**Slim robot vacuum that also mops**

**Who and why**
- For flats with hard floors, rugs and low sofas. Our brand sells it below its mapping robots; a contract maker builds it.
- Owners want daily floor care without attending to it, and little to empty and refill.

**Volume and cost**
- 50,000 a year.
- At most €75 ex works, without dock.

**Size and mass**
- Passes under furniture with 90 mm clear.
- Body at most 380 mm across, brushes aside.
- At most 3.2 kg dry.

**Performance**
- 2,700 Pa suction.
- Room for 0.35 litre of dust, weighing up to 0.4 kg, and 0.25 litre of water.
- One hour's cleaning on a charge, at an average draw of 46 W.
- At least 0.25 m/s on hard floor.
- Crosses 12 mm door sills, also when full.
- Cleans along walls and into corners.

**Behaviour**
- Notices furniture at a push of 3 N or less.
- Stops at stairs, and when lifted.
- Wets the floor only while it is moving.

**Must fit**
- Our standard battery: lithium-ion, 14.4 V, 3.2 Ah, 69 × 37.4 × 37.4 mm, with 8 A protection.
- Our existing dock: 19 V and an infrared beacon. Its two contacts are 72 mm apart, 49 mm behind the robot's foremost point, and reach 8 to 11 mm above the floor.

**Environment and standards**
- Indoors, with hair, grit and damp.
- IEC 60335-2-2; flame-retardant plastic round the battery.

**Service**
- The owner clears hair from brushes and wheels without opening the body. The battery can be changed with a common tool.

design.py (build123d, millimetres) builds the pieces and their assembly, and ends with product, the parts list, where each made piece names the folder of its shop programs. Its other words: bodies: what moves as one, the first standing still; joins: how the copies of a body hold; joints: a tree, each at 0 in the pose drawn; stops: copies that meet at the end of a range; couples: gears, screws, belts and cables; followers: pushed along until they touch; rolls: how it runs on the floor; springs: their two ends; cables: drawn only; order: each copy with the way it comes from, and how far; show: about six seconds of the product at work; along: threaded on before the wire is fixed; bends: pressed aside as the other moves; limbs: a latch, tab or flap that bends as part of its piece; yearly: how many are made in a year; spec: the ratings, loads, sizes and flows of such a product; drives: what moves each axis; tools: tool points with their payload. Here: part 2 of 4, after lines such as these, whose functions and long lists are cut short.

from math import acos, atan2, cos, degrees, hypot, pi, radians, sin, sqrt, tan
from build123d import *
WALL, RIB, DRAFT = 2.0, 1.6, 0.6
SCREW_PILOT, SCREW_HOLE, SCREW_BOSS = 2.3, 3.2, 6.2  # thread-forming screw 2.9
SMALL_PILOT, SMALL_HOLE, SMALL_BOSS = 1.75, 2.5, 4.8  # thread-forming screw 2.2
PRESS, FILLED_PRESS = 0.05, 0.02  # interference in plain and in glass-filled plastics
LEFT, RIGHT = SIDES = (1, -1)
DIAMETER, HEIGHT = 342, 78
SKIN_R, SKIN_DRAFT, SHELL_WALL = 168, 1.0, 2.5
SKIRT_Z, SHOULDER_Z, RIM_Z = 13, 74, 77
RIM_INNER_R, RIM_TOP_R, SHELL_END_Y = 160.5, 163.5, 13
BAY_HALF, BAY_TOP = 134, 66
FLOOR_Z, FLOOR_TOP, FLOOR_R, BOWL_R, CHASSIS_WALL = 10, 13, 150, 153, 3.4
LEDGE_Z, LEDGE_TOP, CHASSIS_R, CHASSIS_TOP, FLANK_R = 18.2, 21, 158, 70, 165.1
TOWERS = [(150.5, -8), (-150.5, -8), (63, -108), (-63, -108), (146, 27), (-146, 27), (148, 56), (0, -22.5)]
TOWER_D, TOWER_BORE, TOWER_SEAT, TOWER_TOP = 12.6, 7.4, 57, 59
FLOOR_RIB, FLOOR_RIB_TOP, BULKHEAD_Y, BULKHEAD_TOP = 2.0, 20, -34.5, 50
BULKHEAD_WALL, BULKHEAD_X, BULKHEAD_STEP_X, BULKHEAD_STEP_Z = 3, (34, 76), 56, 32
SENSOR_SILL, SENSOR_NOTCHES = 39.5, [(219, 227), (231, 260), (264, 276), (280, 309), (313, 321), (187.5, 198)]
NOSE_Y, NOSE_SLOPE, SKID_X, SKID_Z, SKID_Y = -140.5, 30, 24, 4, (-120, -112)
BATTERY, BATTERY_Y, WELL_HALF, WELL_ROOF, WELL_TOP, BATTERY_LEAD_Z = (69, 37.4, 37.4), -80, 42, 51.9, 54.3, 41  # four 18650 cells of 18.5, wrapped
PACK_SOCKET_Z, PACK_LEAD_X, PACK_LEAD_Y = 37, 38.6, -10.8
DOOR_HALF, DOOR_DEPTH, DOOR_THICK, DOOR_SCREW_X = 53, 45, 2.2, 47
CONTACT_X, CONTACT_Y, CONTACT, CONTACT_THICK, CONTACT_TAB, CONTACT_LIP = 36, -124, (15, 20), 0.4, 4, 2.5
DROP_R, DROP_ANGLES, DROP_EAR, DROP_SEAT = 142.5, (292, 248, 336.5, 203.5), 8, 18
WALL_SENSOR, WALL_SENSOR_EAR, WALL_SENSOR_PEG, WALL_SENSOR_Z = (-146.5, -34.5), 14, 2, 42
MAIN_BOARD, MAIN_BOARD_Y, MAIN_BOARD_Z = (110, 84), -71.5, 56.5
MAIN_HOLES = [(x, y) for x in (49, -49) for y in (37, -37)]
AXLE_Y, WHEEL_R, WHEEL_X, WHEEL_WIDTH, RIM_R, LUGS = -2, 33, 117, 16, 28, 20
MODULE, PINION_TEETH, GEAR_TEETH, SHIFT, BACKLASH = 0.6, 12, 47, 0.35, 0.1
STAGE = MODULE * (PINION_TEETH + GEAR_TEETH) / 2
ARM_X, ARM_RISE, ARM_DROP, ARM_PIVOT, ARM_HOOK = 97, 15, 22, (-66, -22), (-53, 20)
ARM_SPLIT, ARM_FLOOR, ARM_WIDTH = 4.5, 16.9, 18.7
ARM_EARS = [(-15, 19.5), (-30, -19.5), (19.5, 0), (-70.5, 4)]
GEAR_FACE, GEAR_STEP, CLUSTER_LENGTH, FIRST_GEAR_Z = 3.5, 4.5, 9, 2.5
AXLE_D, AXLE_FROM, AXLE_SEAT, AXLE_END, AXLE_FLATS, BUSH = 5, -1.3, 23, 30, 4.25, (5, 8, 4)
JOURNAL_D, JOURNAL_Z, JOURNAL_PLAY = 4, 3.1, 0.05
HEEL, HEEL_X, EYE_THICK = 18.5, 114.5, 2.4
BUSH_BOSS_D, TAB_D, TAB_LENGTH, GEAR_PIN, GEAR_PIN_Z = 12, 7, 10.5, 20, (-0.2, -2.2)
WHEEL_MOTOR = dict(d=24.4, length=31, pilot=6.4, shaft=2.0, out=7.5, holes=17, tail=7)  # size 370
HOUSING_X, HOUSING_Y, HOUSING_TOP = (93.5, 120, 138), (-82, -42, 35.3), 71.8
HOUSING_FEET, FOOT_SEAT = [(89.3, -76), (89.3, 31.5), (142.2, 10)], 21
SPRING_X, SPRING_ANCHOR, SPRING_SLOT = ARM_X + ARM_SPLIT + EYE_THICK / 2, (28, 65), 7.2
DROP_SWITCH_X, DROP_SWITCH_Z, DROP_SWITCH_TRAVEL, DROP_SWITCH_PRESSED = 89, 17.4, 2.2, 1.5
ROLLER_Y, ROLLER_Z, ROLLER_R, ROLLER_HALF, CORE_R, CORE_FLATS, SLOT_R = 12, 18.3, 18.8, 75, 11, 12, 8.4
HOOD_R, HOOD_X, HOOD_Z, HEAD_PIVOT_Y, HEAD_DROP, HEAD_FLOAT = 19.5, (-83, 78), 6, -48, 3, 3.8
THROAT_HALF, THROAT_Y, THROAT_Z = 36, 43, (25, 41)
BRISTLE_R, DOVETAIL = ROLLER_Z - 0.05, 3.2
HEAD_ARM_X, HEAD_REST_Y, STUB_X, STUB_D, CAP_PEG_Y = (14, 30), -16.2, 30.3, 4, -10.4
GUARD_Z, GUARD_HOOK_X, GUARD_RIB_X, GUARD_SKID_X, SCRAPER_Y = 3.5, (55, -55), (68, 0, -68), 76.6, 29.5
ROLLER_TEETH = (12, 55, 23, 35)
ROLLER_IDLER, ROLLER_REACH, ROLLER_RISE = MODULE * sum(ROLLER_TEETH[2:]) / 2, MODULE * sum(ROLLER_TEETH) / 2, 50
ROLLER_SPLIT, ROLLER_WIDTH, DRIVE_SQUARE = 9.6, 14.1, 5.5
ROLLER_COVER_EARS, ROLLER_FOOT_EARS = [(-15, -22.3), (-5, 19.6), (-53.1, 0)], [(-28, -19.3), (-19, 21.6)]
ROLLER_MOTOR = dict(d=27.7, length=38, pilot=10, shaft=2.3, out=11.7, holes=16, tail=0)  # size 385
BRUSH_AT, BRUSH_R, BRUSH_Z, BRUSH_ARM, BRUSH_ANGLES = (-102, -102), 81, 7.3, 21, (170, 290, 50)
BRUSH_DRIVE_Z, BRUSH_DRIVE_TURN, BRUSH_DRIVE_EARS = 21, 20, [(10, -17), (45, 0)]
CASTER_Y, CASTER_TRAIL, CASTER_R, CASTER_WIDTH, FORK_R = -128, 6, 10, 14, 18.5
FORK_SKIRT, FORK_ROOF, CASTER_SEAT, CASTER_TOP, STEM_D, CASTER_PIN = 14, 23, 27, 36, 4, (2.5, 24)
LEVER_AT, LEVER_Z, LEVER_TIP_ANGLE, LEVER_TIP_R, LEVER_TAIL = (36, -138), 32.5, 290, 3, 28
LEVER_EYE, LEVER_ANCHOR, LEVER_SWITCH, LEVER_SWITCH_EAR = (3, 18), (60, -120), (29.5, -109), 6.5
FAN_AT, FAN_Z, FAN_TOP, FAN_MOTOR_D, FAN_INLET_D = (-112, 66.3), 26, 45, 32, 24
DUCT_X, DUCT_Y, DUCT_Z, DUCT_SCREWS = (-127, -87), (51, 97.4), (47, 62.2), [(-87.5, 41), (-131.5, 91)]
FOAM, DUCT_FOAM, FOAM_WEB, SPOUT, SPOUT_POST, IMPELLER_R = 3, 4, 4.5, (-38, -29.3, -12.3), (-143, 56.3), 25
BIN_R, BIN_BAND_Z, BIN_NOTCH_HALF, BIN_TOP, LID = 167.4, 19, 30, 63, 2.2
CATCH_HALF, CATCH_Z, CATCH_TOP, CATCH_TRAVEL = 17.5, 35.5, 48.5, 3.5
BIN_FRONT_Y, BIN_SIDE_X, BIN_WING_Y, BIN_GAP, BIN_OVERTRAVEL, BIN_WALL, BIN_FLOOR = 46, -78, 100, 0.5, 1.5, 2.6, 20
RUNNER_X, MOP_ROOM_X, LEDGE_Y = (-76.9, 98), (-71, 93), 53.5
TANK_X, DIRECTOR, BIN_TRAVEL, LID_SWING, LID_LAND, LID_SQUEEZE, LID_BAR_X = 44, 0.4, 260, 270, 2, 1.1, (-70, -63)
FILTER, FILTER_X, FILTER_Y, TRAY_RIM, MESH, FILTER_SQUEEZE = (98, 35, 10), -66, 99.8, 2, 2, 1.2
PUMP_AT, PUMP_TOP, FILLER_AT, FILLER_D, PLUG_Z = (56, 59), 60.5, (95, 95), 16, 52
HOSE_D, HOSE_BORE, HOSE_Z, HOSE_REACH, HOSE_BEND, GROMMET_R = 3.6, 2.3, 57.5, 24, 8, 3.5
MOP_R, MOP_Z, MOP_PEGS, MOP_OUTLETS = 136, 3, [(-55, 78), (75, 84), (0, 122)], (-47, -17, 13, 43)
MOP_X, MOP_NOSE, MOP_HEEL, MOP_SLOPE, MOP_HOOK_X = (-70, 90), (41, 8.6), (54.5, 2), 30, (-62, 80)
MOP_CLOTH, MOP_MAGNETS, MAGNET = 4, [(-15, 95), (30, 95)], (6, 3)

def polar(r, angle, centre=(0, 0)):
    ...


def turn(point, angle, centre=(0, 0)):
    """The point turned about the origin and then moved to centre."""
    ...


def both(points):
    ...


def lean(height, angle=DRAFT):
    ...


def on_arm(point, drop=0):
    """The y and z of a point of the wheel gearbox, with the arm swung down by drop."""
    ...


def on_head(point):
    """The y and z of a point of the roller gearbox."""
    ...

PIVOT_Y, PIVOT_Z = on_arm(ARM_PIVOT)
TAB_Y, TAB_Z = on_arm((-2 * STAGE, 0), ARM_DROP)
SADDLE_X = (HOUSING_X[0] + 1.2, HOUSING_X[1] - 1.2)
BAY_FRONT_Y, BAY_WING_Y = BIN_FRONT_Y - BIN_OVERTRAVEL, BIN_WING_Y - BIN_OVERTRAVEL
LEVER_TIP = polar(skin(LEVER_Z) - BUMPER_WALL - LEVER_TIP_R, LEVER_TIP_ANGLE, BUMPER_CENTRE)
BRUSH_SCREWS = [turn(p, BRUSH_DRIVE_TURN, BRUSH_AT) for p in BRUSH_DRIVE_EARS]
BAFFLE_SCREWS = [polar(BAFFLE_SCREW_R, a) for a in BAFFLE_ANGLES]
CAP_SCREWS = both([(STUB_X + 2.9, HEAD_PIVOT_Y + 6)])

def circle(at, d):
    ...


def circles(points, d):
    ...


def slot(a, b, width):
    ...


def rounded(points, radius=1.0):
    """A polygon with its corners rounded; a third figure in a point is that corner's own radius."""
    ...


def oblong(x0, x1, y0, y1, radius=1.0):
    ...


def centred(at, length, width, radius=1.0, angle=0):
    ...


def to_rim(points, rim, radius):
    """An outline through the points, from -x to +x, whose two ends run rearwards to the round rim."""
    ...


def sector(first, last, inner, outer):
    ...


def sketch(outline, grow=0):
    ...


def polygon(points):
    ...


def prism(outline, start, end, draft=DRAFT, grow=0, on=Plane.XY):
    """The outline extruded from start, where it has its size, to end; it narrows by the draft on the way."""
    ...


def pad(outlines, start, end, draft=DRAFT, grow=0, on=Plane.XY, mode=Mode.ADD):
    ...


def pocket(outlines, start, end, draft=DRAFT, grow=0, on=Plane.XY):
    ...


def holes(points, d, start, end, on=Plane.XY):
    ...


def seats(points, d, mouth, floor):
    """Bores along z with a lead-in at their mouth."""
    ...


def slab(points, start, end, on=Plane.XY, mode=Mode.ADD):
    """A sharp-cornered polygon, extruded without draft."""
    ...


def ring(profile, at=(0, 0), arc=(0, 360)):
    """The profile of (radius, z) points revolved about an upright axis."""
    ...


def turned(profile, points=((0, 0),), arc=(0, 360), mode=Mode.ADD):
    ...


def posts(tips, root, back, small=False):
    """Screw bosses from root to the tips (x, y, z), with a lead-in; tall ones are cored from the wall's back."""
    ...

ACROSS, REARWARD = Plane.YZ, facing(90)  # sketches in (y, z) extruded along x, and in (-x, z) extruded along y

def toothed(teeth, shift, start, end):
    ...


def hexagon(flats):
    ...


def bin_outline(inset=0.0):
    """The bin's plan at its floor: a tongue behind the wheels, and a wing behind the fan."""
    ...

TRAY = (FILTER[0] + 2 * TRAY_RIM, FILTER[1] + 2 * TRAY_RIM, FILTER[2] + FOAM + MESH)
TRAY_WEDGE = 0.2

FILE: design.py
def make_tank_cover():
    """Welded on by ultrasound; a ridge round the wet room, drawn into the rim, melts there"""
    (px, py), (fx, fy) = PUMP_AT, FILLER_AT
    with BuildPart() as cover:
        pad([bin_outline()], BIN_TOP, BIN_TOP + LID, 2, grow=-0.2)
        pocket([oblong(-150, TANK_X - 0.9, 30, 180)], BIN_TOP, BIN_TOP + LID, 0)
        with BuildSketch(Plane.XY.offset(BIN_TOP)) as seam:
            for grow, mode in ((DIRECTOR, Mode.ADD), (-DIRECTOR, Mode.SUBTRACT)):
                with BuildSketch(mode=mode):
                    add(sketch(bin_outline(BIN_WALL / 2), grow))
                    add([sketch(oblong(-150, TANK_X, 30, 180), -grow), sketch(oblong(30, px + 10.25, 30, py + 10.25, 2.5), -grow)], mode=Mode.SUBTRACT)
        extrude(seam.sketch, DIRECTOR, dir=(0, 0, -1), taper=35)
        # Tongues that locate it, a peg that keeps the pump down, and the filler with room for a fingernail
        pad([slot((TANK_X + 1.8, py + 20), (TANK_X + 1.8, 150), RIB), slot((px + 18, BIN_FRONT_Y + 3.1), (125, BIN_FRONT_Y + 3.1), RIB),
             slot((BAY_HALF - 3.6, BIN_FRONT_Y + 8), (BAY_HALF - 3.6, 92), RIB)], BIN_TOP, BIN_TOP - 1.5, 3)
        pad([circle(PUMP_AT, 2.4)], BIN_TOP, PUMP_TOP + 0.1, 2)
        holes([FILLER_AT], FILLER_D, BIN_TOP, BIN_TOP + LID)
        pocket([slot(FILLER_AT, (fx - 6, fy), FILLER_D + 6.4)], BIN_TOP + LID - 0.6, BIN_TOP + LID, 0)
    return cover.part


def make_hose_grommet():
    """Seals the hose in the pump pocket's wall, squeezed by the notch and the tank cover. Its z is the robot's y"""
    outline = lambda r: [(0, HOSE_Z, r), (r - 0.5, BIN_TOP, 0.5), (0.5 - r, BIN_TOP, 0.5)]
    wall_end = 11.3
    with BuildPart() as grommet:
        pad([outline(GROMMET_R + 0.35)], 9, wall_end, 0)
        pad([outline(GROMMET_R + 1.8)], wall_end, wall_end + 1.2, 0)
        holes([(0, HOSE_Z)], HOSE_D - 0.4, 9, wall_end + 1.2)
    return grommet.part


def make_tank_plug():
    """A barbed plug with a vent"""
    r, seat = FILLER_D / 2, BIN_TOP + LID - 0.6
    with BuildPart() as plug:
        turned([(0, seat - 0.2), (r - 1.8, seat - 0.2), (r - 1.6, BIN_TOP - 2.5), (r - 0.3, BIN_TOP - 2.5), (r + 0.7, BIN_TOP - 0.6), (r + 0.35, BIN_TOP), (r + 0.35, seat),
                (r + 3, seat), (r + 2.8, seat + 1.1), (0, seat + 1.1)])
        holes([(0, 0)], 1, BIN_TOP, seat + 2)  # vent
    return plug.part


MAGNET_TOP = SKIRT_Z - 0.05


def mop_outline(front, radius):
    return to_rim([(x, front) for x in MOP_X], MOP_R, radius)


def mop_underside():
    """In y and z: the ramp at the nose, the heel that shields the cloth's edge, and the cloth's seat."""
    (y0, z0), (y1, z1) = MOP_NOSE, MOP_HEEL
    return [(y0, z0), (y0 + (z0 - z1) / lean(1, MOP_SLOPE), z1), (y1, z1), (y1, MOP_Z), (2 * MOP_R, MOP_Z)]


HOOK_Y, HOOK_Z = (BIN_FRONT_Y + 2.8, LEDGE_Y + BIN_OVERTRAVEL + 0.3), FLOOR_TOP + 0.2


def mop_windows():
    return [prism(oblong(x - 4.6, x + 4.6, HOOK_Y[0] - 0.5, HOOK_Y[1] + 0.1, 0.5), MOP_HEEL[1], HOOK_Z + 0.8) for x in MOP_HOOK_X]


def make_mop_plate():
    """Pegs and magnets hold it to the bin, and two hooks over the chassis's ledge keep its ramp up at a sill. The pump drips into a trough with four outlets"""
    top, y, (nose_y, nose_z) = MOP_Z + 2.6, PUMP_AT[1], MOP_NOSE
    trough = slot((MOP_OUTLETS[0] - 3, y), (PUMP_AT[0] + 2, y), 6)
    crest = [(2 * MOP_R, top), (nose_y + 9.6, top), (nose_y + 3, nose_z + 0.8), (nose_y, nose_z + 0.8)]
    with BuildPart() as plate:
        pad([mop_outline(nose_y - 5, 4)], MOP_HEEL[1], FLOOR_Z, 2)
        slab(mop_underside() + crest, -100, 100, ACROSS, Mode.INTERSECT)
        pad([trough], top, FLOOR_Z - 1.2, 1, grow=1.4)
        pad(circles(MOP_PEGS, 7.8), BIN_FLOOR - WALL, top, -DRAFT)
        pad(circles(MOP_MAGNETS, MAGNET[0] + 3), MAGNET_TOP, top, -DRAFT)
        pad([slot(a, b, 1.4) for a, b in zip(MOP_PEGS, MOP_PEGS[1:] + MOP_PEGS[:1])], top, top + 3, 1)
        pad([oblong(x - 4, x + 4, HOOK_Y[1] - 0.2, HOOK_Y[1] + 2.6, 0.5) for x in MOP_HOOK_X], top, HOOK_Z + 2.4)
        add(mop_windows(), mode=Mode.SUBTRACT)
        for x in MOP_HOOK_X:
            slab([(HOOK_Y[1] + 1, HOOK_Z), (HOOK_Y[0] + 1.6, HOOK_Z), (HOOK_Y[0], HOOK_Z + 0.8), (HOOK_Y[0], HOOK_Z + 2.4), (HOOK_Y[1] + 1, HOOK_Z + 2.4)], x - 3.4, x + 3.4, ACROSS)
        pocket([trough], top, FLOOR_Z, -1)
        holes([(x, y) for x in MOP_OUTLETS], 2, MOP_Z, top)
        pocket(circles(MOP_PEGS, 4.5), BIN_FLOOR - WALL, top)
        holes(MOP_MAGNETS, MAGNET[0] + 0.15, MAGNET_TOP, MAGNET_TOP - MAGNET[1])
        pocket(circles(MOP_MAGNETS, MAGNET[0] - 0.6), MOP_Z, MAGNET_TOP - MAGNET[1] - RIB, 1)
    return plate.part


def make_mop_cloth():
    """The plate presses its pile on to the floor by a quarter"""
    with BuildPart() as cloth:
        extrude(sketch(mop_outline(MOP_HEEL[0] + 1.1, 4), 1), MOP_CLOTH, dir=(0, 0, 1))
    return cloth.part


def make_foam_filter():
    with BuildPart() as foam:
        with BuildSketch():
            RectangleRounded(FILTER[0], FILTER[1], 1)
        extrude(amount=FOAM)
    return foam.part


def make_mesh_frame():
    """A tray for both filters, whose grating keeps coarse dirt off them. Two wedges press its gasket on to the bin's ribs"""
    (length, height, depth), pitch = TRAY, 4
    with BuildPart() as frame:
        pad([centred((0, 0), length, height, 1.5)], 0, depth)
        pocket([centred((0, 0), FILTER[0], FILTER[1], 1)], 0, depth - MESH, grow=lean(FILTER[2]))
        with BuildSketch(Plane.XY.offset(depth)):
            with GridLocations(pitch, height / 2 - 2, int(length / pitch) - 2, 2):
                Rectangle(pitch - 1.5, height / 2 - 4.5)
        extrude(amount=-MESH, mode=Mode.SUBTRACT)
        edge = height / 2 - 1
        for s in SIDES:
            slab([(-edge, depth), (edge, depth), (edge, depth + TRAY_WEDGE + lean(height - 1)), (-edge, depth + TRAY_WEDGE + lean(1))], s * (length / 2 - 5), s * (length / 2 - 1), ACROSS)
    return frame.part


def foam_frame(length, height, thick):
    with BuildPart() as gasket:
        with BuildSketch():
            RectangleRounded(length, height, 3)
            RectangleRounded(length - 2 * FOAM_WEB, height - 2 * FOAM_WEB, 1.5, mode=Mode.SUBTRACT)
        extrude(amount=thick)
    return gasket.part


def make_filter_gasket():
    """Squeezed by two fifths, it seals the filter and grips it in its slot with some 10 N"""
    return foam_frame(TRAY[0] - 1.6, TRAY[1], FOAM)


# Chassis
def bay_outline():
    side, front, wing = BIN_SIDE_X - BIN_GAP, BAY_FRONT_Y, BAY_WING_Y
    return rounded([(-BAY_HALF, 200, 8), (-BAY_HALF, wing), (side, wing, 2.5), (side, front, 5.5), (BAY_HALF, front, 5.5), (BAY_HALF, 200, 8)])


def floor_openings():
    """One opening for the head and both wheels, and one for the mop, between the floors on which the bin's runners lie."""
    inner, middle, outer = HOUSING_X[0] + 2.8, HOUSING_X[1] - 2.6, HOUSING_X[2] - 2.4
    left = [(HOOD_X[1] - 3, -15), (HOOD_X[1] - 3, -18.5), (inner, -18.5), (inner, -49), (middle, -49), (middle, -39.6), (outer, -39.6), (outer, 33), (inner, 33), (inner, 26.3), (85.6, 26.3), (85.6, 39)]
    return [rounded(left + [(-x, y) for x, y in left[::-1]]), oblong(*MOP_ROOM_X, LEDGE_Y, 200, 4)]


def drop_sensor_at(angle, inward=0):
    return polar(DROP_R - inward, angle)


def contact_slots():
    return [centred((side * CONTACT_X, CONTACT_Y + end * (CONTACT[1] / 2 + 0.1)), CONTACT_TAB + 0.1, 1.0, 0.2) for side in SIDES for end in SIDES]


def nose_wedge(z):
    """What lies under the nose's ramp, which starts at the height z."""
    with BuildPart(mode=Mode.PRIVATE) as wedge:
        slab([(NOSE_Y, z), (NOSE_Y - 14, z), (NOSE_Y - 14, z + lean(14, NOSE_SLOPE))], -70, 70, ACROSS)
    return wedge.part


def skids():
    """They carry the ramp on, down to where the caster's roller takes over."""
    toe = NOSE_Y + (FLOOR_Z - SKID_Z) / tan(radians(NOSE_SLOPE))
    side = extrude(ACROSS * polygon([(NOSE_Y, FLOOR_Z), (toe, SKID_Z), (SKID_Y[0], SKID_Z), (SKID_Y[1], FLOOR_Z)]), 40, both=True, mode=Mode.PRIVATE)
    return [prism(centred((s * SKID_X, CASTER_Y), 2.4, 40), FLOOR_Z, SKID_Z - 1, 1) & side for s in SIDES]


def make_chassis():
    wall_lean = lean(CHASSIS_TOP - LEDGE_Z)
    side, front, wing, t = BIN_SIDE_X - BIN_GAP, BAY_FRONT_Y, BAY_WING_Y, CHASSIS_WALL
    bay_wall = rounded([(-129, wing + 1), (-129, wing - t), (side - t, wing - t, 4), (side - t, front - t, 8), (BAY_HALF + t, front - t, 8), (BAY_HALF + t, 88),
                        (BAY_HALF - 1, 88), (BAY_HALF - 1, front + 1, 4.5), (side + 1, front + 1, 4.5), (side + 1, wing + 1, 3.5)], 1.2)
    well, door = centred((0, BATTERY_Y), 2 * WELL_HALF, BATTERY[1] + 1.6, 3), centred((0, BATTERY_Y), 2 * DOOR_HALF, DOOR_DEPTH, 5)
    door_screws, caster = both([(DOOR_SCREW_X, BATTERY_Y)]), (0, CASTER_Y)
    embed = FLOOR_TOP - 1
    with BuildPart() as chassis:
        turned([(0, FLOOR_Z), (FLOOR_R, FLOOR_Z), (BOWL_R, LEDGE_Z), (CHASSIS_R, LEDGE_Z), (CHASSIS_R - wall_lean, CHASSIS_TOP), (CHASSIS_R - t + wall_lean, CHASSIS_TOP),
                (CHASSIS_R - t, LEDGE_TOP), (BOWL_R - 2, LEDGE_TOP), (FLOOR_R - 2, FLOOR_TOP), (0, FLOOR_TOP)])
        pocket([oblong(-200, 200, SHELL_END_Y + 7, 200)], LEDGE_TOP, HEIGHT, -DRAFT)
        turned([(CHASSIS_R - 1, LEDGE_Z), (FLANK_R, LEDGE_Z), (FLANK_R - 0.1, LEDGE_TOP), (CHASSIS_R - 1, LEDGE_TOP)], arc=(5, 175))
        add(nose_wedge(FLOOR_TOP) & prism(circle((0, 0), 2 * BOWL_R), FLOOR_TOP, LEDGE_TOP, 0))
        # Bin bay, battery well, caster well, towers and fan seat
        pad([bay_wall], FLOOR_TOP, BAY_TOP)
        pad([door], FLOOR_TOP, FLOOR_TOP + WALL, 2, grow=t)
        pad([well], FLOOR_TOP, WELL_TOP, grow=3)
        pad([circle(caster, 2 * FORK_R + 9)], FLOOR_TOP, CASTER_SEAT + 3, 1)
        pad([circle(caster, STEM_D + 4.4)], CASTER_SEAT, CASTER_TOP, 1)
        pad(circles(TOWERS, TOWER_D), embed, TOWER_TOP)
        pad(circles(door_screws, 8), FLOOR_TOP, FLOOR_TOP + 8, 1)
        pad([circle(FAN_AT, FAN_MOTOR_D + 9.6)], FLOOR_TOP, FAN_Z - 5, 1)
        pad([circle(BRUSH_AT, 13.4)], embed, BRUSH_DRIVE_Z - 1, 1)
        pocket([circle(FAN_AT, FAN_MOTOR_D + 6)], FLOOR_TOP, FAN_Z, -1)
        pad([circle(SPOUT_POST, 3.6)], LEDGE_TOP - 1, FAN_Z + 5)
        # Saddles and down stops of the wheel arms and of the head
        pad([centred((s * x, PIVOT_Y), 2.4, 9) for s in SIDES for x in SADDLE_X], FLOOR_TOP, PIVOT_Z + 1.6)
        pad([centred((s * SADDLE_X[0], TAB_Y), 2.4, 10) for s in SIDES], FLOOR_TOP, TAB_Z - TAB_D / 2)
        pad([centred((s * (STUB_X + 1.5), HEAD_PIVOT_Y + 0.5), 3, 10) for s in SIDES], FLOOR_TOP, ROLLER_Z + STUB_D / 2 + 0.2)
        pad([centred((s * sum(HEAD_ARM_X) / 2, HEAD_REST_Y - 1), 12, 2, 0.8) for s in SIDES], FLOOR_TOP, ROLLER_Z - lean(HEAD_REST_Y - HEAD_PIVOT_Y, HEAD_DROP))
        for s in SIDES:
            pocket([slot((PIVOT_Y, PIVOT_Z), (PIVOT_Y, PIVOT_Z + 5), 3.15)], s * (HOUSING_X[0] - 1), s * (HOUSING_X[1] + 1), 0, on=ACROSS)
            pocket([slot((HEAD_PIVOT_Y, ROLLER_Z), (HEAD_PIVOT_Y, ROLLER_Z + 5), STUB_D + 0.25)], s * (STUB_X - 1), s * (STUB_X + 4), 0, on=ACROSS)
        # Floor ribs, and the bulkhead between the head and the battery, whose ends step down where the wheel motors swing
        ribs = [((0, -28), (0, -59)), ((49, -18), (49, -32)), ((49, -37), (49, -55)), ((68, -18), (68, -118)), ((40, -46), (80, -46)), ((55, -64), (80, -64)), ((55, -78), (80, -78)),
                ((55, -92.6), (112, -92.6)), ((80, -21), (80, -27)), ((80, -43), (80, -112)), ((0, -101), (0, -106))]
        pad([slot((s * x0, y0), (s * x1, y1), FLOOR_RIB) for (x0, y0), (x1, y1) in ribs for s in (SIDES if x0 else [LEFT])], FLOOR_TOP, FLOOR_RIB_TOP, 1)
        spans = [(s * BULKHEAD_X[0], s * x, top) for s in SIDES for x, top in ((BULKHEAD_STEP_X, BULKHEAD_TOP), (BULKHEAD_X[1], BULKHEAD_STEP_Z))]
        for x0, x1, top in [(-10, 10, BULKHEAD_TOP), *spans]:
            pad([slot((x0, BULKHEAD_Y), (x1, BULKHEAD_Y), BULKHEAD_WALL)], FLOOR_TOP, top)
        # Pivots and spring anchors of the bumper levers
        pad(circles(both([LEVER_AT]), 7), LEVER_Z - 3, embed, -DRAFT)
        pad(circles(both([LEVER_ANCHOR]), 3.3), FLOOR_TOP, LEVER_Z + 5.5)
        # Pegs and ribs that clock what one screw holds
        pegs = [((x, y + CAP_PEG_Y), ROLLER_Z + STUB_D / 2 + 0.2, 1.8) for x, y in CAP_SCREWS] + [((WALL_SENSOR[0] + WALL_SENSOR_PEG, WALL_SENSOR[1]), WALL_SENSOR_Z, 1.8)]
        pegs += [(at, LEVER_Z - 3.5, 2.2) for at in both([(LEVER_SWITCH[0] + LEVER_SWITCH_EAR, LEVER_SWITCH[1])])]
        add([shape for at, z, d in pegs for shape in (prism(circle(at, 3.4), z, embed, -DRAFT), prism(circle(at, d), z, z + 1.6, 2))])
        pad([centred((s * (DROP_SWITCH_X - 3.85), TAB_Y), RIB, 12, 0.7) for s in SIDES], FLOOR_TOP, DROP_SWITCH_Z)
        posts([(*at, FOOT_SEAT) for at in both(HOUSING_FEET)] + [(x, y + MAIN_BOARD_Y, MAIN_BOARD_Z) for x, y in MAIN_HOLES] + [(*at, DUCT_Z[0]) for at in DUCT_SCREWS[:1]] +
              [(*at, BRUSH_DRIVE_Z) for at in BRUSH_SCREWS], FLOOR_TOP, FLOOR_Z)
        posts([(*DUCT_SCREWS[1], DUCT_Z[0])], LEDGE_TOP, LEDGE_Z)
        posts([(*drop_sensor_at(a, DROP_EAR), DROP_SEAT) for a in DROP_ANGLES] + [(*at, LEVER_Z + 3.2) for at in both([LEVER_AT])] +
              [(*at, LEVER_Z - 3.5) for at in both([(LEVER_SWITCH[0] - LEVER_SWITCH_EAR, LEVER_SWITCH[1])])] + [(*at, DROP_SWITCH_Z) for at in both([(DROP_SWITCH_X - 6, TAB_Y)])] +
              [(*at, ROLLER_Z + STUB_D / 2 + 0.2) for at in CAP_SCREWS] + [(WALL_SENSOR[0], WALL_SENSOR[1] + WALL_SENSOR_EAR, WALL_SENSOR_Z)] +
              [(*at, SENSOR_SILL) for at in BAFFLE_SCREWS], FLOOR_TOP, FLOOR_Z, small=True)
        turned([(FLOOR_R, FLOOR_Z), (BOWL_R, LEDGE_Z), (SKIN_R, LEDGE_Z), (SKIN_R, FLOOR_Z)], mode=Mode.SUBTRACT)
        add(nose_wedge(FLOOR_Z), mode=Mode.SUBTRACT)
        add(skids())
        # Rooms that open downwards
        pocket([door], FLOOR_Z, FLOOR_Z + DOOR_THICK, 0, grow=0.5)
        pocket([well], FLOOR_Z, WELL_ROOF)
        pad([slot((s * (BATTERY[0] / 2 + 1.2), BATTERY_Y + y), (s * (WELL_HALF + 0.3), BATTERY_Y + y), RIB) for s in SIDES for y in (14.2, -14.2)], WELL_ROOF, FLOOR_TOP + 13)
        pocket([circle(caster, 2 * FORK_R + 3)], FLOOR_Z, CASTER_SEAT, 1)
        pocket(circles(TOWERS, TOWER_BORE), FLOOR_Z, TOWER_SEAT)
        holes(TOWERS, SCREW_HOLE, TOWER_SEAT, TOWER_TOP)
        seats([caster], STEM_D + 0.15, CASTER_SEAT, CASTER_TOP)
        holes([BRUSH_AT], 10, FLOOR_Z, BRUSH_DRIVE_Z)
        seats(door_screws, 4 - PRESS, FLOOR_Z + DOOR_THICK, FLOOR_TOP + 6.5)
        pocket([centred((WELL_HALF, BATTERY_Y), 12, 10, 0.5), oblong(BATTERY[0] / 2, WELL_HALF - 0.7, BATTERY_Y - 6.8, BATTERY_Y + 6.8, 0.5)], PACK_SOCKET_Z, WELL_TOP, -DRAFT)
        # Openings in floor and walls
        pocket([bay_outline()], FLOOR_TOP, HEIGHT, -DRAFT)
        pocket(floor_openings() + contact_slots() + [centred(drop_sensor_at(a), 6.4, 16.4, 2, a) for a in DROP_ANGLES], FLOOR_Z, FLOOR_TOP, -DRAFT)
        pocket([oblong(-THROAT_HALF - 7, THROAT_HALF + 7, front - 6, front + 3)], FLOOR_TOP, HEIGHT, -DRAFT)
        pocket([oblong(-135, DUCT_X[1] + 2.5, wing - 6, wing + 3)], DUCT_Z[0] - 2.5, HEIGHT, -DRAFT)
        pocket([oblong(PUMP_AT[0] - 6, PUMP_AT[0] + 6, front - 6, front + 3)], PLUG_Z, HEIGHT, -DRAFT)
        pocket([sector(a, b, CHASSIS_R - 5.5, CHASSIS_R + 3) for a, b in SENSOR_NOTCHES], SENSOR_SILL, HEIGHT, -DRAFT)
        pocket([sector(a, a + 9, CHASSIS_R - 5.5, CHASSIS_R + 3) for a in (246.5, 284.5)], LEVER_Z - 4, SENSOR_SILL + 1, -DRAFT)
    return chassis.part


def make_battery_door():
    screws, top = both([(DOOR_SCREW_X, 0)]), DOOR_THICK
    with BuildPart() as door:
        pad([centred((0, 0), 2 * DOOR_HALF, DOOR_DEPTH, 5)], top, 0, 2)
        pad([slot((-30, y), (30, y), 1.2) for y in (10, -10)], top, top + 1, 3)
        turned([(0, 0), (3.36, 0), (1.6, 1.76), (1.6, top), (0, top)], screws, mode=Mode.SUBTRACT)  # ISO 10642 M3
    return door.part


def make_battery_pad():
    with BuildPart() as foam:
        with BuildSketch():
            RectangleRounded(50, 30, 3)
        extrude(amount=2)
    return foam.part


def contact_tab_length():
    """How far a tab stands over the pad before it is folded."""
    return FLOOR_TOP - FLOOR_Z + pi / 2 * 1.5 * CONTACT_THICK + CONTACT_LIP


def charging_pad(folded):
    """Its two tabs pass through the floor and are folded over it."""
    t, half = CONTACT_THICK, CONTACT[1] / 2 + 0.3
    floor = t + FLOOR_TOP - FLOOR_Z
    with BuildPart() as contact:
        pad([centred((0, 0), CONTACT[0], 2 * (half - 2 * t), 1.5)], 0, t, 0)
        for way in SIDES:
            x = way * (half - t / 2)
            corners = [(way * (half - 3), t / 2), (x, t / 2)] + ([(x, floor + t / 2), (x - way * (1.5 * t + CONTACT_LIP), floor + t / 2)] if folded else [(x, contact_tab_length())])
            with BuildLine(ACROSS) as middle:
                FilletPolyline(*corners, radius=1.5 * t)
            with BuildSketch(Plane((0, *corners[0]), x_dir=(1, 0, 0), z_dir=(0, way, 0))) as section:
                Rectangle(CONTACT_TAB, t)
            sweep(section.sketch, middle.line)
    return contact.part


def make_charging_pad():
    return charging_pad(folded=True)


# Wheel modules
def ears(points, towards, width):
    return [slot(p, polar(2.5, degrees(atan2(q[1] - p[1], q[0] - p[0])), p), width) for p, q in zip(points, towards)]


def arm_outline():
    r, end = 17, -3 * STAGE - 15
    return [(0, 0, r), (end + 12, r - 12, 12), (end + 12, 12 - r, 12)]


def arm_ears():
    return ears(ARM_EARS, [(min(max(x, -3 * STAGE), 0), 0) for x, _ in ARM_EARS], 5.2)


def motor_holes(motor, at):
    return [(at, side * motor["holes"] / 2) for side in SIDES]

def make_left_gear_case():
    pins, (px, py), (hx, hy) = [(-STAGE, 0), (-2 * STAGE, 0)], ARM_PIVOT, ARM_HOOK
    with BuildPart() as case:
        pad([arm_outline()], ARM_SPLIT, ARM_WIDTH)
        pad(arm_ears(), ARM_SPLIT, ARM_SPLIT + 7)
        # Pivot tube, the spring's eye, and the heel that is the up stop
        pad([circle(ARM_PIVOT, 7)], ARM_SPLIT, SADDLE_X[1] - 1.4 - ARM_X)
        pad([circle(ARM_PIVOT, 7)], ARM_SPLIT, SADDLE_X[0] + 1.4 - ARM_X)
        pad([slot(ARM_PIVOT, (px + 6, py + 7.5), 5.5)], ARM_SPLIT, ARM_WIDTH - 1)
        pad([slot(ARM_HOOK, (hx, hy - 4), 6)], ARM_SPLIT, ARM_SPLIT + EYE_THICK, 0)
        holes([ARM_HOOK], 2.4, ARM_SPLIT, ARM_SPLIT + EYE_THICK)
        pad([centred(turn((0, HEEL - 2), ARM_RISE), 6, 4, 0.8, ARM_RISE)], ARM_SPLIT, ARM_WIDTH)
        pad([circle((0, 0), BUSH_BOSS_D)], ARM_WIDTH, AXLE_SEAT - 0.6, 1)
        pad([circle(pins[0], 5)], ARM_WIDTH, GEAR_PIN_Z[0] + GEAR_PIN + 1.2, 2)
        pocket([arm_outline()], ARM_SPLIT, ARM_FLOOR, grow=-1.8)
        for at, top, start in zip(pins, (FIRST_GEAR_Z + GEAR_STEP, FIRST_GEAR_Z), GEAR_PIN_Z):
            pad([circle(at, 4.6)], top + CLUSTER_LENGTH + 0.2, ARM_FLOOR, -1)
            seats([at], 2 - FILLED_PRESS, top + CLUSTER_LENGTH + 0.2, start + GEAR_PIN)
        seats([(0, 0)], BUSH[1] - PRESS, ARM_FLOOR, ARM_FLOOR + BUSH[2])
        holes([(0, 0)], AXLE_D + 0.6, ARM_FLOOR, AXLE_SEAT)
        holes([ARM_PIVOT], 3 - 1.5 * FILLED_PRESS, -5, AXLE_SEAT)
        for start, end in ((ARM_WIDTH / 2 + 7, AXLE_SEAT), (ARM_WIDTH / 2 - 7, -5)):
            pocket([circle(ARM_PIVOT, 3.5)], start, end, -DRAFT)
        seats(ARM_EARS, SMALL_PILOT, ARM_SPLIT, ARM_SPLIT + 5.8)
    return case.part


def make_left_gear_cover():
    """It carries the motor. The long tab is the down stop and trips the switch."""
    pins, motor = [(-STAGE, 0), (-2 * STAGE, 0)], -3 * STAGE
    with BuildPart() as cover:
        pad([arm_outline()], ARM_SPLIT, 0)
        pad(arm_ears(), ARM_SPLIT, ARM_SPLIT - WALL)
        pad([circle((0, 0), BUSH_BOSS_D)], 0, -3, 0)
        pad([circle(pins[1], TAB_D)], 0, -TAB_LENGTH)
        pad([circle(pins[0], 4.6)], 0, -1.2, 2)
        pocket([arm_outline()], ARM_SPLIT, WALL, grow=-1.8)
        pad([circle((0, 0), BUSH_BOSS_D - 1)], WALL, AXLE_FROM + BUSH[2] + 0.2, 2)
        for at, top, start in zip(pins, (FIRST_GEAR_Z + GEAR_STEP, FIRST_GEAR_Z), GEAR_PIN_Z):
            pad([circle(at, 4.6)], top - 0.2, WALL, -1)
            seats([at], 2.05, top - 0.2, start - 0.1)
        pocket([circle(pins[1], 3.6)], -TAB_LENGTH, GEAR_PIN_Z[1] - 1.3)
        seats([(0, 0)], BUSH[1] - PRESS, AXLE_FROM + BUSH[2] + 0.2, AXLE_FROM + 0.2)
        holes([(0, 0)], AXLE_D + 0.6, AXLE_FROM - 0.2, ARM_SPLIT)
        seats([(motor, 0)], WHEEL_MOTOR["pilot"] + 0.1, 0, WALL)
        holes(motor_holes(WHEEL_MOTOR, motor), 2.7, 0, WALL)
        holes(ARM_EARS, SMALL_HOLE, WALL, ARM_SPLIT)
    return cover.part


def make_right_gear_case():
    with BuildPart() as case:
        add(make_left_gear_case())
        mirror(about=Plane.XZ, mode=Mode.REPLACE)
    return case.part


def make_right_gear_cover():
    with BuildPart() as cover:
        add(make_left_gear_cover())
        mirror(about=Plane.XZ, mode=Mode.REPLACE)
    return cover.part


def pinion(shaft):
    with BuildPart() as gear:
        toothed(PINION_TEETH, SHIFT, 0, GEAR_FACE + 0.7)
        seats([(0, 0)], shaft - PRESS, 0, GEAR_FACE + 0.7)
    return gear.part


def make_wheel_pinion():
    return pinion(WHEEL_MOTOR["shaft"])


def dish(teeth, hub_d, z0, z1):
    """Thins a gear's web from both sides."""
    inner, outer = hub_d / 2, MODULE * (teeth / 2 - 1.6) - 1.7
    for face, way in ((z0, 1), (z1, -1)):
        turned([(inner, face), (outer, face), (outer - 0.2, face + way * 0.8), (inner + 0.2, face + way * 0.8)], mode=Mode.SUBTRACT)


def make_cluster_gear():
    with BuildPart() as gear:
        toothed(GEAR_TEETH, -SHIFT, 0, GEAR_FACE)
        toothed(PINION_TEETH, SHIFT, GEAR_FACE, CLUSTER_LENGTH)
        dish(GEAR_TEETH, 10, 0, GEAR_FACE)
        seats([(0, 0)], 2.15, CLUSTER_LENGTH, 0)
    return gear.part


OUTPUT_Z, COLLAR_Z = FIRST_GEAR_Z + GEAR_STEP + GEAR_FACE + 0.6, ARM_FLOOR - 1.7


def make_output_gear():
    with BuildPart() as gear:
        toothed(GEAR_TEETH, -SHIFT, 0, COLLAR_Z - OUTPUT_Z)
        dish(GEAR_TEETH, 10, 0, COLLAR_Z - OUTPUT_Z)
        seats([(0, 0)], AXLE_D - PRESS, COLLAR_Z - OUTPUT_Z, 0)
    return gear.part


def axle_profile(end, stock=0.0):
    """stock: what the journals have on their radius before they are ground."""
    r, collar_r, collar_top = AXLE_D / 2, 3.6, ARM_FLOOR - 0.2
    inner, outer = [(d - JOURNAL_PLAY) / 2 + stock for d in (JOURNAL_D, AXLE_D)]
    return [(0, AXLE_FROM), (inner - 0.4, AXLE_FROM), (inner, AXLE_FROM + 0.4), (inner, JOURNAL_Z), (r - 0.2, JOURNAL_Z), (r, JOURNAL_Z + 0.4), (r, COLLAR_Z),
            (collar_r, COLLAR_Z), (collar_r, collar_top), (outer, collar_top), (outer, end), (0, end)]


def make_axle():
    """Its shoulders keep both bushes in their seats. Knurled under the gear, with a hexagon and an M2.5 thread for the wheel."""
    with BuildPart() as axle:
        turned(axle_profile(AXLE_SEAT))
        slab(hexagon(AXLE_FLATS), AXLE_SEAT, AXLE_END)
        holes([(0, 0)], 2.5, AXLE_END - 5, AXLE_END)
        turned([(0, AXLE_END - 6.9), (1.025, AXLE_END - 6.3), (1.025, AXLE_END), (0, AXLE_END)], mode=Mode.SUBTRACT)
    return axle.part


def wheel_rim():
    mid = WHEEL_WIDTH / 2
    return [(0, 0), (RIM_R - 0.15, 0), (RIM_R, mid - 1), (RIM_R + 1, mid - 0.8), (RIM_R + 1.05, mid), (RIM_R + 1, mid + 0.8), (RIM_R, mid + 1), (RIM_R - 0.15, WHEEL_WIDTH), (0, WHEEL_WIDTH)]


def make_wheel():
    """Its screw draws it on to the axle's end. The ring round the hub overlaps the gear case's boss and keeps hair out."""
    web, seat, end = WHEEL_WIDTH - 4, ARM_X + AXLE_SEAT - WHEEL_X + 0.2, ARM_X + AXLE_END - WHEEL_X
    with BuildPart() as wheel:
        turned(wheel_rim())
        pocket([circle((0, 0), 2 * RIM_R - 4.4)], 0, web, 1)
        pocket([circle((0, 0), 2 * RIM_R - 4.4)], WHEEL_WIDTH, web + WALL, 3)
        turned([(7, web), (7.15, 0.5), (8.45, 0.5), (8.6, web)])
        pad([circle((0, 0), 9)], web, seat, 1)
        pad([slot(polar(8.2, a), polar(RIM_R - 1.8, a), 1.4) for a in range(0, 360, 60)], web, 4, 1)
        slab(hexagon(AXLE_FLATS + 0.05), seat, end, mode=Mode.SUBTRACT)
        holes([(0, 0)], 2.7, 0, WHEEL_WIDTH)
        holes([(0, 0)], 5.6, end + WALL, WHEEL_WIDTH)
    return wheel.part


def make_tyre():
    """Two staggered rows of cross lugs."""
    mid, base, pitch = WHEEL_WIDTH / 2, WHEEL_R - 1.8, 360 / LUGS
    with BuildPart() as tyre:
        pad([circle((0, 0), 2 * base)], 0, WHEEL_WIDTH, 0)
        add([ring([(base - 0.5, mid), (WHEEL_R, mid), (WHEEL_R, edge - way * 0.8), (WHEEL_R - 0.8, edge), (base - 0.5, edge)], arc=(a - 0.33 * pitch, a + 0.33 * pitch))
             for edge, way, first in ((0, -1, 0), (WHEEL_WIDTH, 1, 0.5)) for a in ((k + first) * pitch for k in range(LUGS))])
        turned(wheel_rim(), mode=Mode.SUBTRACT)
    return tyre.part


def housing_outline():
    (x0, x1, x2), (y0, y1, y2) = HOUSING_X, HOUSING_Y
    return rounded([(x0, y0), (x1, y0), (x1, y1, 1.5), (x2, y1), (x2, y2), (x0, y2)], 3.5)


def spring_slot():
    return oblong(SPRING_X - SPRING_SLOT / 2, SPRING_X + SPRING_SLOT / 2, on_arm(ARM_HOOK)[0] - 5, HOUSING_Y[2] - 2.8)


def make_left_wheel_housing():
    x0, roof = HOUSING_X[0], HOUSING_TOP - WALL
    with BuildPart() as housing:
        pad([housing_outline()], FLOOR_TOP, HOUSING_TOP)
        pad(circles(HOUSING_FEET, 10.6), FLOOR_TOP, FOOT_SEAT + WALL)
        pocket([housing_outline()], FLOOR_TOP, roof, grow=-WALL)
        pocket(circles(HOUSING_FEET, SCREW_BOSS + 0.5), FLOOR_TOP, FOOT_SEAT)
        holes(HOUSING_FEET, SCREW_HOLE, FOOT_SEAT, FOOT_SEAT + WALL)
        # Notches for the motor, for the inner bush's boss and over the pivot's saddles
        pocket([oblong(x0 - 3, x0 + 4, PIVOT_Y + 4.6, TAB_Y + 7)], FLOOR_TOP, 60)
        pocket([oblong(x0 - 3, x0 + 4, AXLE_Y - 10, AXLE_Y + 7.5)], FLOOR_TOP, WHEEL_R + BUSH_BOSS_D / 2 + 2)
        pocket([oblong(x - 2.5, x + 2.5, PIVOT_Y - 4.9, PIVOT_Y + 5.5) for x in SADDLE_X], FLOOR_TOP, PIVOT_Z + 1.6)
        # The up stop, as near the wheel as may be, and two ribs on which the tyre lands when someone steps on the robot
        pad([centred((HEEL_X, AXLE_Y + 1.5), 2.4, 9)], roof, WHEEL_R + HEEL - lean(HEEL_X - ARM_X - ARM_SPLIT - 1))
        pad([slot((HEEL_X, AXLE_Y + y), (HOUSING_X[2] - 2, AXLE_Y + y), RIB) for y in (3.5, -1.5)], roof, 2 * WHEEL_R + 1.2)
        # The spring's slot, and a bar between two cheeks for its hook
        (y, z), half = SPRING_ANCHOR, SPRING_SLOT / 2
        pad([oblong(SPRING_X - half - RIB - 0.2, SPRING_X + half + RIB + 0.2, y - 3.5, HOUSING_Y[2] - 1.5)], roof, z - 2.5)
        for end in (HOUSING_TOP, z - 2.5):
            pocket([spring_slot()], z, end, -DRAFT)
        pad([circle(SPRING_ANCHOR, 3)], SPRING_X - half - 0.5, SPRING_X + half + 0.5, 0, on=ACROSS)
    return housing.part


def make_right_wheel_housing():
    with BuildPart() as housing:
        add(make_left_wheel_housing())
        mirror(about=Plane.YZ, mode=Mode.REPLACE)
    return housing.part


def coil(outer, wire, length):
    with BuildPart() as spring:
        with BuildSketch():
            Circle(outer / 2)
            Circle(outer / 2 - wire, mode=Mode.SUBTRACT)
        extrude(amount=length)
    return spring.part


def between(a, b, insets):
    """The ends of a spring that is hooked in at a and b."""
    way = (Vector(b) - Vector(a)).normalized()
    return Vector(a) + way * insets[0], Vector(b) - way * insets[1]


ARM_SPRING = dict(outer=6, wire=0.8, coils=46, free=48)  # 8.4 N at the tyre
LEVER_SPRING = dict(outer=3.6, wire=0.35, coils=24, free=13.5)  # the bumper trips at 2.7 N
CATCH_SPRING = dict(outer=7, wire=0.55, coils=7, free=24)  # 3.6 to 5.1 N


def arm_spring_ends(side):
    return between((side * SPRING_X, *on_arm(ARM_HOOK)), (side * SPRING_X, *SPRING_ANCHOR), (2.55, 1.55))


def lever_spring_ends(side):
    return between((side * (LEVER_AT[0] + LEVER_EYE[0] + 0.55), LEVER_AT[1] + LEVER_EYE[1], LEVER_Z), (side * LEVER_ANCHOR[0], LEVER_ANCHOR[1], LEVER_Z), (1.45, 1.45))


def make_suspension_spring():
    a, b = arm_spring_ends(LEFT)
    return coil(ARM_SPRING["outer"], ARM_SPRING["wire"], (b - a).length)


def make_lever_spring():
    a, b = lever_spring_ends(LEFT)
    return coil(LEVER_SPRING["outer"], LEVER_SPRING["wire"], (b - a).length)


def make_catch_spring():
    return coil(CATCH_SPRING["outer"], CATCH_SPRING["wire"], CATCH_Z - BIN_FLOOR)


def make_bumper_lever():
    """Symmetric about its middle plane, so that it serves both sides. Its tail is the switch's flag"""
    tip = (LEVER_TIP[0] - LEVER_AT[0], LEVER_TIP[1] - LEVER_AT[1])
    with BuildPart() as lever:
        for way in SIDES:
            pad([circle((0, 0), 9), slot((0, 0), tip, 3), circle(tip, 2 * LEVER_TIP_R)], 0, way * 3, 0)
        pad([[(0, 0, 3.5), (0, LEVER_TAIL, 2.5)], circle(LEVER_EYE, 4)], -0.9, 0.9, 0)
        holes([LEVER_EYE], 1.6, -1, 1)
        holes([(0, 0)], SMALL_BOSS + 0.35, -3, 3)
        holes([tip], 2.6, -3, 3)
    return lever.part


# Caster; about the swivel axis
def fork_windows():
    end = CASTER_PIN[1] / 2
    return [prism(oblong(s * (end - 1.6), s * (end + 0.3), CASTER_TRAIL - 3, CASTER_TRAIL + 2.4, 0.4), FORK_ROOF + WALL, CASTER_R - 1.7) for s in SIDES]


def make_caster_fork():
    """The roller's pin lies in two open slots between two sprung fingers, and pulls out with the roller at some 20 N."""
    skirt, cheek, (d, length) = FORK_SKIRT, CASTER_WIDTH / 2 + 1.3, CASTER_PIN
    end, low = length / 2, CASTER_R - d / 2
    with BuildPart() as fork:
        pad([circle((0, 0), 2 * FORK_R)], skirt, FORK_ROOF + WALL, 2)
        pad([circle((0, 0), 8)], FORK_ROOF + WALL, CASTER_SEAT, 2)
        pocket([circle((0, 0), 2 * FORK_R - 3.4)], skirt, FORK_ROOF, 2)
        pad([slot((s * cheek, CASTER_TRAIL - 4), (s * cheek, CASTER_TRAIL + 3.5), 2.3) for s in SIDES], FORK_ROOF, CASTER_R - 3.2)
        pocket([[(CASTER_TRAIL, CASTER_R - 0.03, d / 2 + 0.03), (CASTER_TRAIL, CASTER_R - 5, d / 2 + 0.15)]], -cheek - 2, cheek + 2, 0, on=ACROSS)
        pad([oblong(s * (end - 0.1), s * (end + 1.7), CASTER_TRAIL - 2.4, CASTER_TRAIL + 1.8, 0.4) for s in SIDES], FORK_ROOF, low - 2.2)
        add(fork_windows(), mode=Mode.SUBTRACT)
        for s in SIDES:
            slab([(s * (end + 0.3), low + 0.45), (s * (end - 0.65), low - 0.45), (s * (end - 0.65), low - 0.7), (s * (end + 0.3), low - 2.2)], CASTER_TRAIL - 1.8, CASTER_TRAIL + 1.2, REARWARD)
        seats([(0, 0)], STEM_D - 2 * FILLED_PRESS, FORK_ROOF, CASTER_SEAT)
    return fork.part


def make_caster_roller():
    half = CASTER_WIDTH / 2
    with BuildPart() as roller:
        with BuildSketch(Plane.XZ):
            with BuildLine():
                crown = ThreePointArc((CASTER_R - 2, -half + 0.5), (CASTER_R, 0), (CASTER_R - 2, half - 0.5))
                Polyline(crown @ 1, (6.4, half - 0.5), (6.2, 1), (3.2, 1), (3, half), (1.33, half), (1.33, -half), (3, -half), (3.2, -1), (6.2, -1), (6.4, 0.5 - half), crown @ 0)
            make_face()
        revolve(axis=Axis.Z)
    return roller.part


def make_caster_stem():
    r, groove = STEM_D / 2, CASTER_TOP + 0.3  # groove for DIN 6799 3.2
    with BuildPart() as stem:
        turned([(0, FORK_ROOF - 1.5), (3.3, FORK_ROOF - 1.5), (3.3, FORK_ROOF), (r, FORK_ROOF), (r, groove), (1.6, groove), (1.6, groove + 0.65), (r, groove + 0.65),
                (r, groove + 2), (r - 0.4, groove + 2.4), (0, groove + 2.4)])
    return stem.part


# Cleaning head
def throat():
    """Its roof is tangent to the hood, and its floor is level with the sill of the bin's mouth."""
    return prism(oblong(-THROAT_HALF + WALL, THROAT_HALF - WALL, THROAT_Z[0] + WALL, THROAT_Z[1] - WALL, 3), THROAT_Y, ROLLER_Y, 2, on=REARWARD)


def chute():
    """Under the throat the hood's rear wall runs straight up."""
    return prism(oblong(-THROAT_HALF + 3.5, THROAT_HALF - 3.5, ROLLER_Y, ROLLER_Y + HOOD_R), ROLLER_Z, THROAT_Z[0] + 4)


def under_throat():
    return prism(oblong(-THROAT_HALF - 5, THROAT_HALF + 5, ROLLER_Y + HOOD_R + 2.2, THROAT_Y + 10), ROLLER_Z, THROAT_Z[0])


def hood(grow, x0, x1):
    """The half-round roof over the roller."""
    r = HOOD_R + grow
    return prism(circle((ROLLER_Y, ROLLER_Z), 2 * r), x0, x1, 0, on=ACROSS) & prism(oblong(-100, 100, -50, 50), ROLLER_Z, HEIGHT, 0)


def make_roller_housing():
    (x0, x1), outer = HOOD_X, HOOD_R + 2.2
    feet = [on_head(p) for p in ROLLER_FOOT_EARS]
    with BuildPart() as housing:
        add(hood(2.2, x0, x1 + 1) & prism(oblong(x0, x1 + 5, -50, 50), ROLLER_Z, HEIGHT))
        pad([oblong(x0, x1 + 4, ROLLER_Y - outer, ROLLER_Y + outer, 3)], ROLLER_Z, HOOD_Z)
        pad([oblong(-THROAT_HALF, THROAT_HALF, ROLLER_Y, THROAT_Y + 4, 2)], ROLLER_Z, THROAT_Z[1])
        # Ledges for the guard's catches, arms with their stubs, and lugs for the gearbox
        pad([oblong(x - 6, x + 6, ROLLER_Y - outer - 1.1, ROLLER_Y + outer + 1.1, 0.5) for x in GUARD_HOOK_X], ROLLER_Z, ROLLER_Z + 1.5, 0)
        for s in SIDES:
            pad([oblong(s * HEAD_ARM_X[0], s * HEAD_ARM_X[1], HEAD_PIVOT_Y - 3, -6, 2)], ROLLER_Z, ROLLER_Z + WALL, 0)
            pad([slot((s * x, HEAD_PIVOT_Y), (s * x, -7), RIB) for x in (HEAD_ARM_X[0] + 1.5, HEAD_ARM_X[1] - 1.5)], ROLLER_Z + WALL, ROLLER_Z + 8, 1)
            pad([circle((HEAD_PIVOT_Y, ROLLER_Z), STUB_D)], s * (HEAD_ARM_X[1] - 4), s * (STUB_X + 3.5), 0, on=ACROSS)
        pad([oblong(x1 - 2.4, x1 + 4, feet[0][0] - 3.2, -4)], ROLLER_Z, feet[0][1] + 3.2)
        pad([oblong(x1 - 2.4, x1 + 4, feet[1][0] - 4, feet[1][0] + 4)], ROLLER_Z + 12, feet[1][1] + 3.2)
        slab([(x1, -60), (x1 + 9, -60), (x1 + 9, 60), (x1, 60)], 0, HEIGHT, mode=Mode.SUBTRACT)
        slab([(-50, THROAT_Y), (50, THROAT_Y), (50, THROAT_Y + 9), (-50, THROAT_Y + 9)], 0, HEIGHT, mode=Mode.SUBTRACT)
        add(hood(0, x0, x1) & prism(oblong(x0 + 2.1, x1 - 2.4, -50, 50), ROLLER_Z, HEIGHT), mode=Mode.SUBTRACT)
        pocket([oblong(x0 + 2.1, x1 - 2.4, ROLLER_Y - HOOD_R, ROLLER_Y + HOOD_R, 0.5)], ROLLER_Z, HOOD_Z, -DRAFT)
        add([throat(), chute(), under_throat(), cap_slot(x0 - 1, x0 + 4)], mode=Mode.SUBTRACT)
        holes([(ROLLER_Y, ROLLER_Z)], 22.2, x1 - 4, x1, ACROSS)
        holes(feet, SMALL_HOLE, x1 - 2.6, x1, ACROSS)
    return housing.part


def bearing_cap_outline():
    return [(ROLLER_Y, ROLLER_Z, 6.5), (ROLLER_Y - 6.4, HOOD_Z + 0.8, 0.8), (ROLLER_Y + 6.4, HOOD_Z + 0.8, 0.8)]


def cap_slot(start, end):
    """It runs straight out through the wall's foot, so that the roller lifts out."""
    return prism([(ROLLER_Y, ROLLER_Z, 6.65), (ROLLER_Y, 0, 7.75)], start, end, 0, on=ACROSS)


def make_bearing_cap():
    """Holds bearing 683; its z is the robot's x."""
    x0, x1 = HOOD_X[0], -ROLLER_HALF - 0.6
    with BuildPart() as cap:
        pad([bearing_cap_outline()], x0, x1)
        seats([(ROLLER_Y, ROLLER_Z)], 7 - PRESS, x1, x1 - 3.4)
        holes([(ROLLER_Y, ROLLER_Z)], 5.4, x0 + 1.5, x1)
        pocket([centred((ROLLER_Y, HOOD_Z + 4.3), 9.6, 4.6)], x1, x0 + 1.5)
    return cap.part


def make_pivot_cap():
    with BuildPart() as cap:
        pad([oblong(-2.6, 2.6, CAP_PEG_Y - 2.6, 3, 1.5)], 0, WALL, 2)
        holes([(0, 0)], SMALL_HOLE, 0, WALL)
        holes([(0, CAP_PEG_Y)], 2.1, 0, WALL)
    return cap.part


def roller_case_outline():
    return [(0, 0, 13.7), (-ROLLER_IDLER, 0, 19.8), (-ROLLER_REACH, 0, 13.2), (-ROLLER_IDLER, 0, 19.8)]


def roller_ears(points):
    return ears(points, [(max(x, -ROLLER_REACH) if x < -30 else -ROLLER_IDLER, 0) for x, _ in points], 5)


ROLLER_BEARING_Z, ROLLER_GEAR_Z, ROLLER_PIN_Z = -1.4, (4.1, 8.4, 11.6), 1.0


def make_roller_gear_case():
    idler, motor = (-ROLLER_IDLER, 0), -ROLLER_REACH
    with BuildPart() as case:
        pad([roller_case_outline()], ROLLER_SPLIT, 0)
        pad(roller_ears(ROLLER_COVER_EARS + ROLLER_FOOT_EARS), ROLLER_SPLIT, 0)
        pad([circle((0, 0), 22)], 0, ROLLER_BEARING_Z - 1, 0)
        pocket([roller_case_outline()], ROLLER_SPLIT, WALL, grow=-1.8)
        pad([circle((0, 0), 24.6), circle(idler, 4.6)], WALL, ROLLER_BEARING_Z + 5, 0)
        seats([(0, 0)], 19 - PRESS, ROLLER_BEARING_Z + 5, ROLLER_BEARING_Z)  # bearing 6800
        holes([(0, 0)], 16.5, ROLLER_BEARING_Z - 1, 0)
        seats([idler], 2 - FILLED_PRESS, ROLLER_BEARING_Z + 5, ROLLER_PIN_Z)
        seats([(motor, 0)], ROLLER_MOTOR["pilot"] + 0.1, 0, WALL)
        holes(motor_holes(ROLLER_MOTOR, motor), 2.7, 0, WALL)
        holes(ROLLER_COVER_EARS + ROLLER_FOOT_EARS, SMALL_PILOT, 0, ROLLER_SPLIT)
    return case.part


def make_roller_gear_cover():
    with BuildPart() as cover:
        pad([roller_case_outline()], ROLLER_SPLIT, ROLLER_WIDTH)
        pad(roller_ears(ROLLER_COVER_EARS), ROLLER_SPLIT, ROLLER_SPLIT + WALL)
        pocket([roller_case_outline()], ROLLER_SPLIT, ROLLER_WIDTH - WALL, grow=-1.8)
        pad([circle((-ROLLER_IDLER, 0), 4.6)], ROLLER_GEAR_Z[2] + 0.2, ROLLER_WIDTH - WALL, 0)
        pad([circle((4.5, 0), 2.6)], ROLLER_GEAR_Z[1] - 0.1, ROLLER_WIDTH - WALL, -1)  # keeps the drive gear and its bearing in
        seats([(-ROLLER_IDLER, 0)], 2.05, ROLLER_GEAR_Z[2] + 0.2, ROLLER_PIN_Z + 12.1)
        holes(ROLLER_COVER_EARS, SMALL_HOLE, ROLLER_SPLIT, ROLLER_WIDTH)
    return cover.part


def make_roller_pinion():
    return pinion(ROLLER_MOTOR["shaft"])


def make_roller_cluster_gear():
    low, step, top = ROLLER_GEAR_Z
    with BuildPart() as gear:
        toothed(ROLLER_TEETH[2], 0, low - 0.3, step)
        toothed(ROLLER_TEETH[1], -SHIFT, step, top)
        dish(ROLLER_TEETH[1], 16, step, top)
        turned([(2.6, low - 0.3), (4.7, low - 0.3), (4.5, top - 2), (2.8, top - 2)], mode=Mode.SUBTRACT)
        seats([(0, 0)], 2.15, low - 0.3, top)
    return gear.part


def make_roller_drive_gear():
    low, step, _ = ROLLER_GEAR_Z
    with BuildPart() as gear:
        toothed(ROLLER_TEETH[3], 0, low, step - 0.4)
        turned([(0, ROLLER_BEARING_Z), (4.7, ROLLER_BEARING_Z), (5 + PRESS / 2, ROLLER_BEARING_Z + 0.3), (5 + PRESS / 2, low - 0.5), (6.2, low - 0.5), (6.2, low), (0, low)])
        pocket([centred((0, 0), DRIVE_SQUARE + 0.35, DRIVE_SQUARE + 0.35, 0.8)], ROLLER_BEARING_Z, step - 2.4)
    return gear.part


STRIP_ANGLES, STRIP_WIDTH, ROLLER_END = range(30, 390, 60), 2.0, 2.0
CORE_HALF = ROLLER_HALF - ROLLER_END


def dovetail(grow, top):
    """The section of a slot in the roller's core, along +x."""
    foot, neck = DOVETAIL / 2 + grow, STRIP_WIDTH / 2 + grow
    return [(SLOT_R, -foot), (SLOT_R + 0.5, -foot), (CORE_R - 1, -neck), (top, -neck), (top, neck), (CORE_R - 1, neck), (SLOT_R + 0.5, foot), (SLOT_R, foot)]


def make_roller_core():
    """An extruded tube with a hexagon bore and six dovetail slots."""
    with BuildPart() as core:
        with BuildSketch():
            Circle(CORE_R)
            Polygon(*hexagon(CORE_FLATS), align=None, mode=Mode.SUBTRACT)
            with PolarLocations(0, 6, STRIP_ANGLES[0]):
                Polygon(*dovetail(0, CORE_R + 1), align=None, mode=Mode.SUBTRACT)
        extrude(amount=CORE_HALF, both=True)
    return core.part


def flap_section():
    foot = dovetail(PRESS, CORE_R + 0.3)
    return [*foot[:4], (ROLLER_R, -0.5), (ROLLER_R, 0.5), *foot[4:]]


def make_roller_flap():
    with BuildPart() as flap:
        slab(flap_section(), -CORE_HALF, CORE_HALF)
    return flap.part


def make_bristle_strip():
    with BuildPart() as strip:
        slab(dovetail(PRESS / 2, CORE_R), -CORE_HALF, CORE_HALF)
        pad(circles([(0, z) for z in range(-70, 71, 5)], 1.8), CORE_R, BRISTLE_R, -2, on=ACROSS)
    return strip.part


def roller_end():
    """A flange on z = 0, with a hexagon plug under it."""
    pad([circle((0, 0), 28)], 0, ROLLER_END, 2)
    pad([rounded(hexagon(CORE_FLATS + PRESS), 0.6)], 0, -3, 0)
    pad([rounded(hexagon(CORE_FLATS + PRESS), 0.6)], -3, -8, 1)


def make_roller_drive_end():
    tip = HOOD_X[1] + 3 - CORE_HALF
    with BuildPart() as end:
        roller_end()
        pad([centred((0, 0), DRIVE_SQUARE, DRIVE_SQUARE, 1)], ROLLER_END, tip, 1)
        pocket([circle((0, 0), 8.4)], -8, 0, 1)
        pocket([circle((0, 0), 2.6)], 0, tip - 1.5, 1)
    return end.part


def make_roller_idle_end():
    with BuildPart() as end:
        roller_end()
        pad([circle((0, 0), 4.2)], ROLLER_END + 1, ROLLER_END, -45)
        turned([(2.9, -8), (4.5, -8), (4.4, -1), (3, -1)], mode=Mode.SUBTRACT)
        holes([(0, 0)], 3 - PRESS, -7, ROLLER_END + 1)
    return end.part


def guard_hooks():
    """Each catch: its x, the y of the housing's ledge, and the way that leads away from the roller."""
    return [(x, ROLLER_Y + way * (HOOD_R + 3.3), way) for x in GUARD_HOOK_X for way in SIDES]


def guard_windows():
    return [prism(oblong(x - 4.6, x + 4.6, y - way * 2, y + way * 0.4, 0.5), GUARD_Z, ROLLER_Z + 2.3) for x, y, way in guard_hooks()]
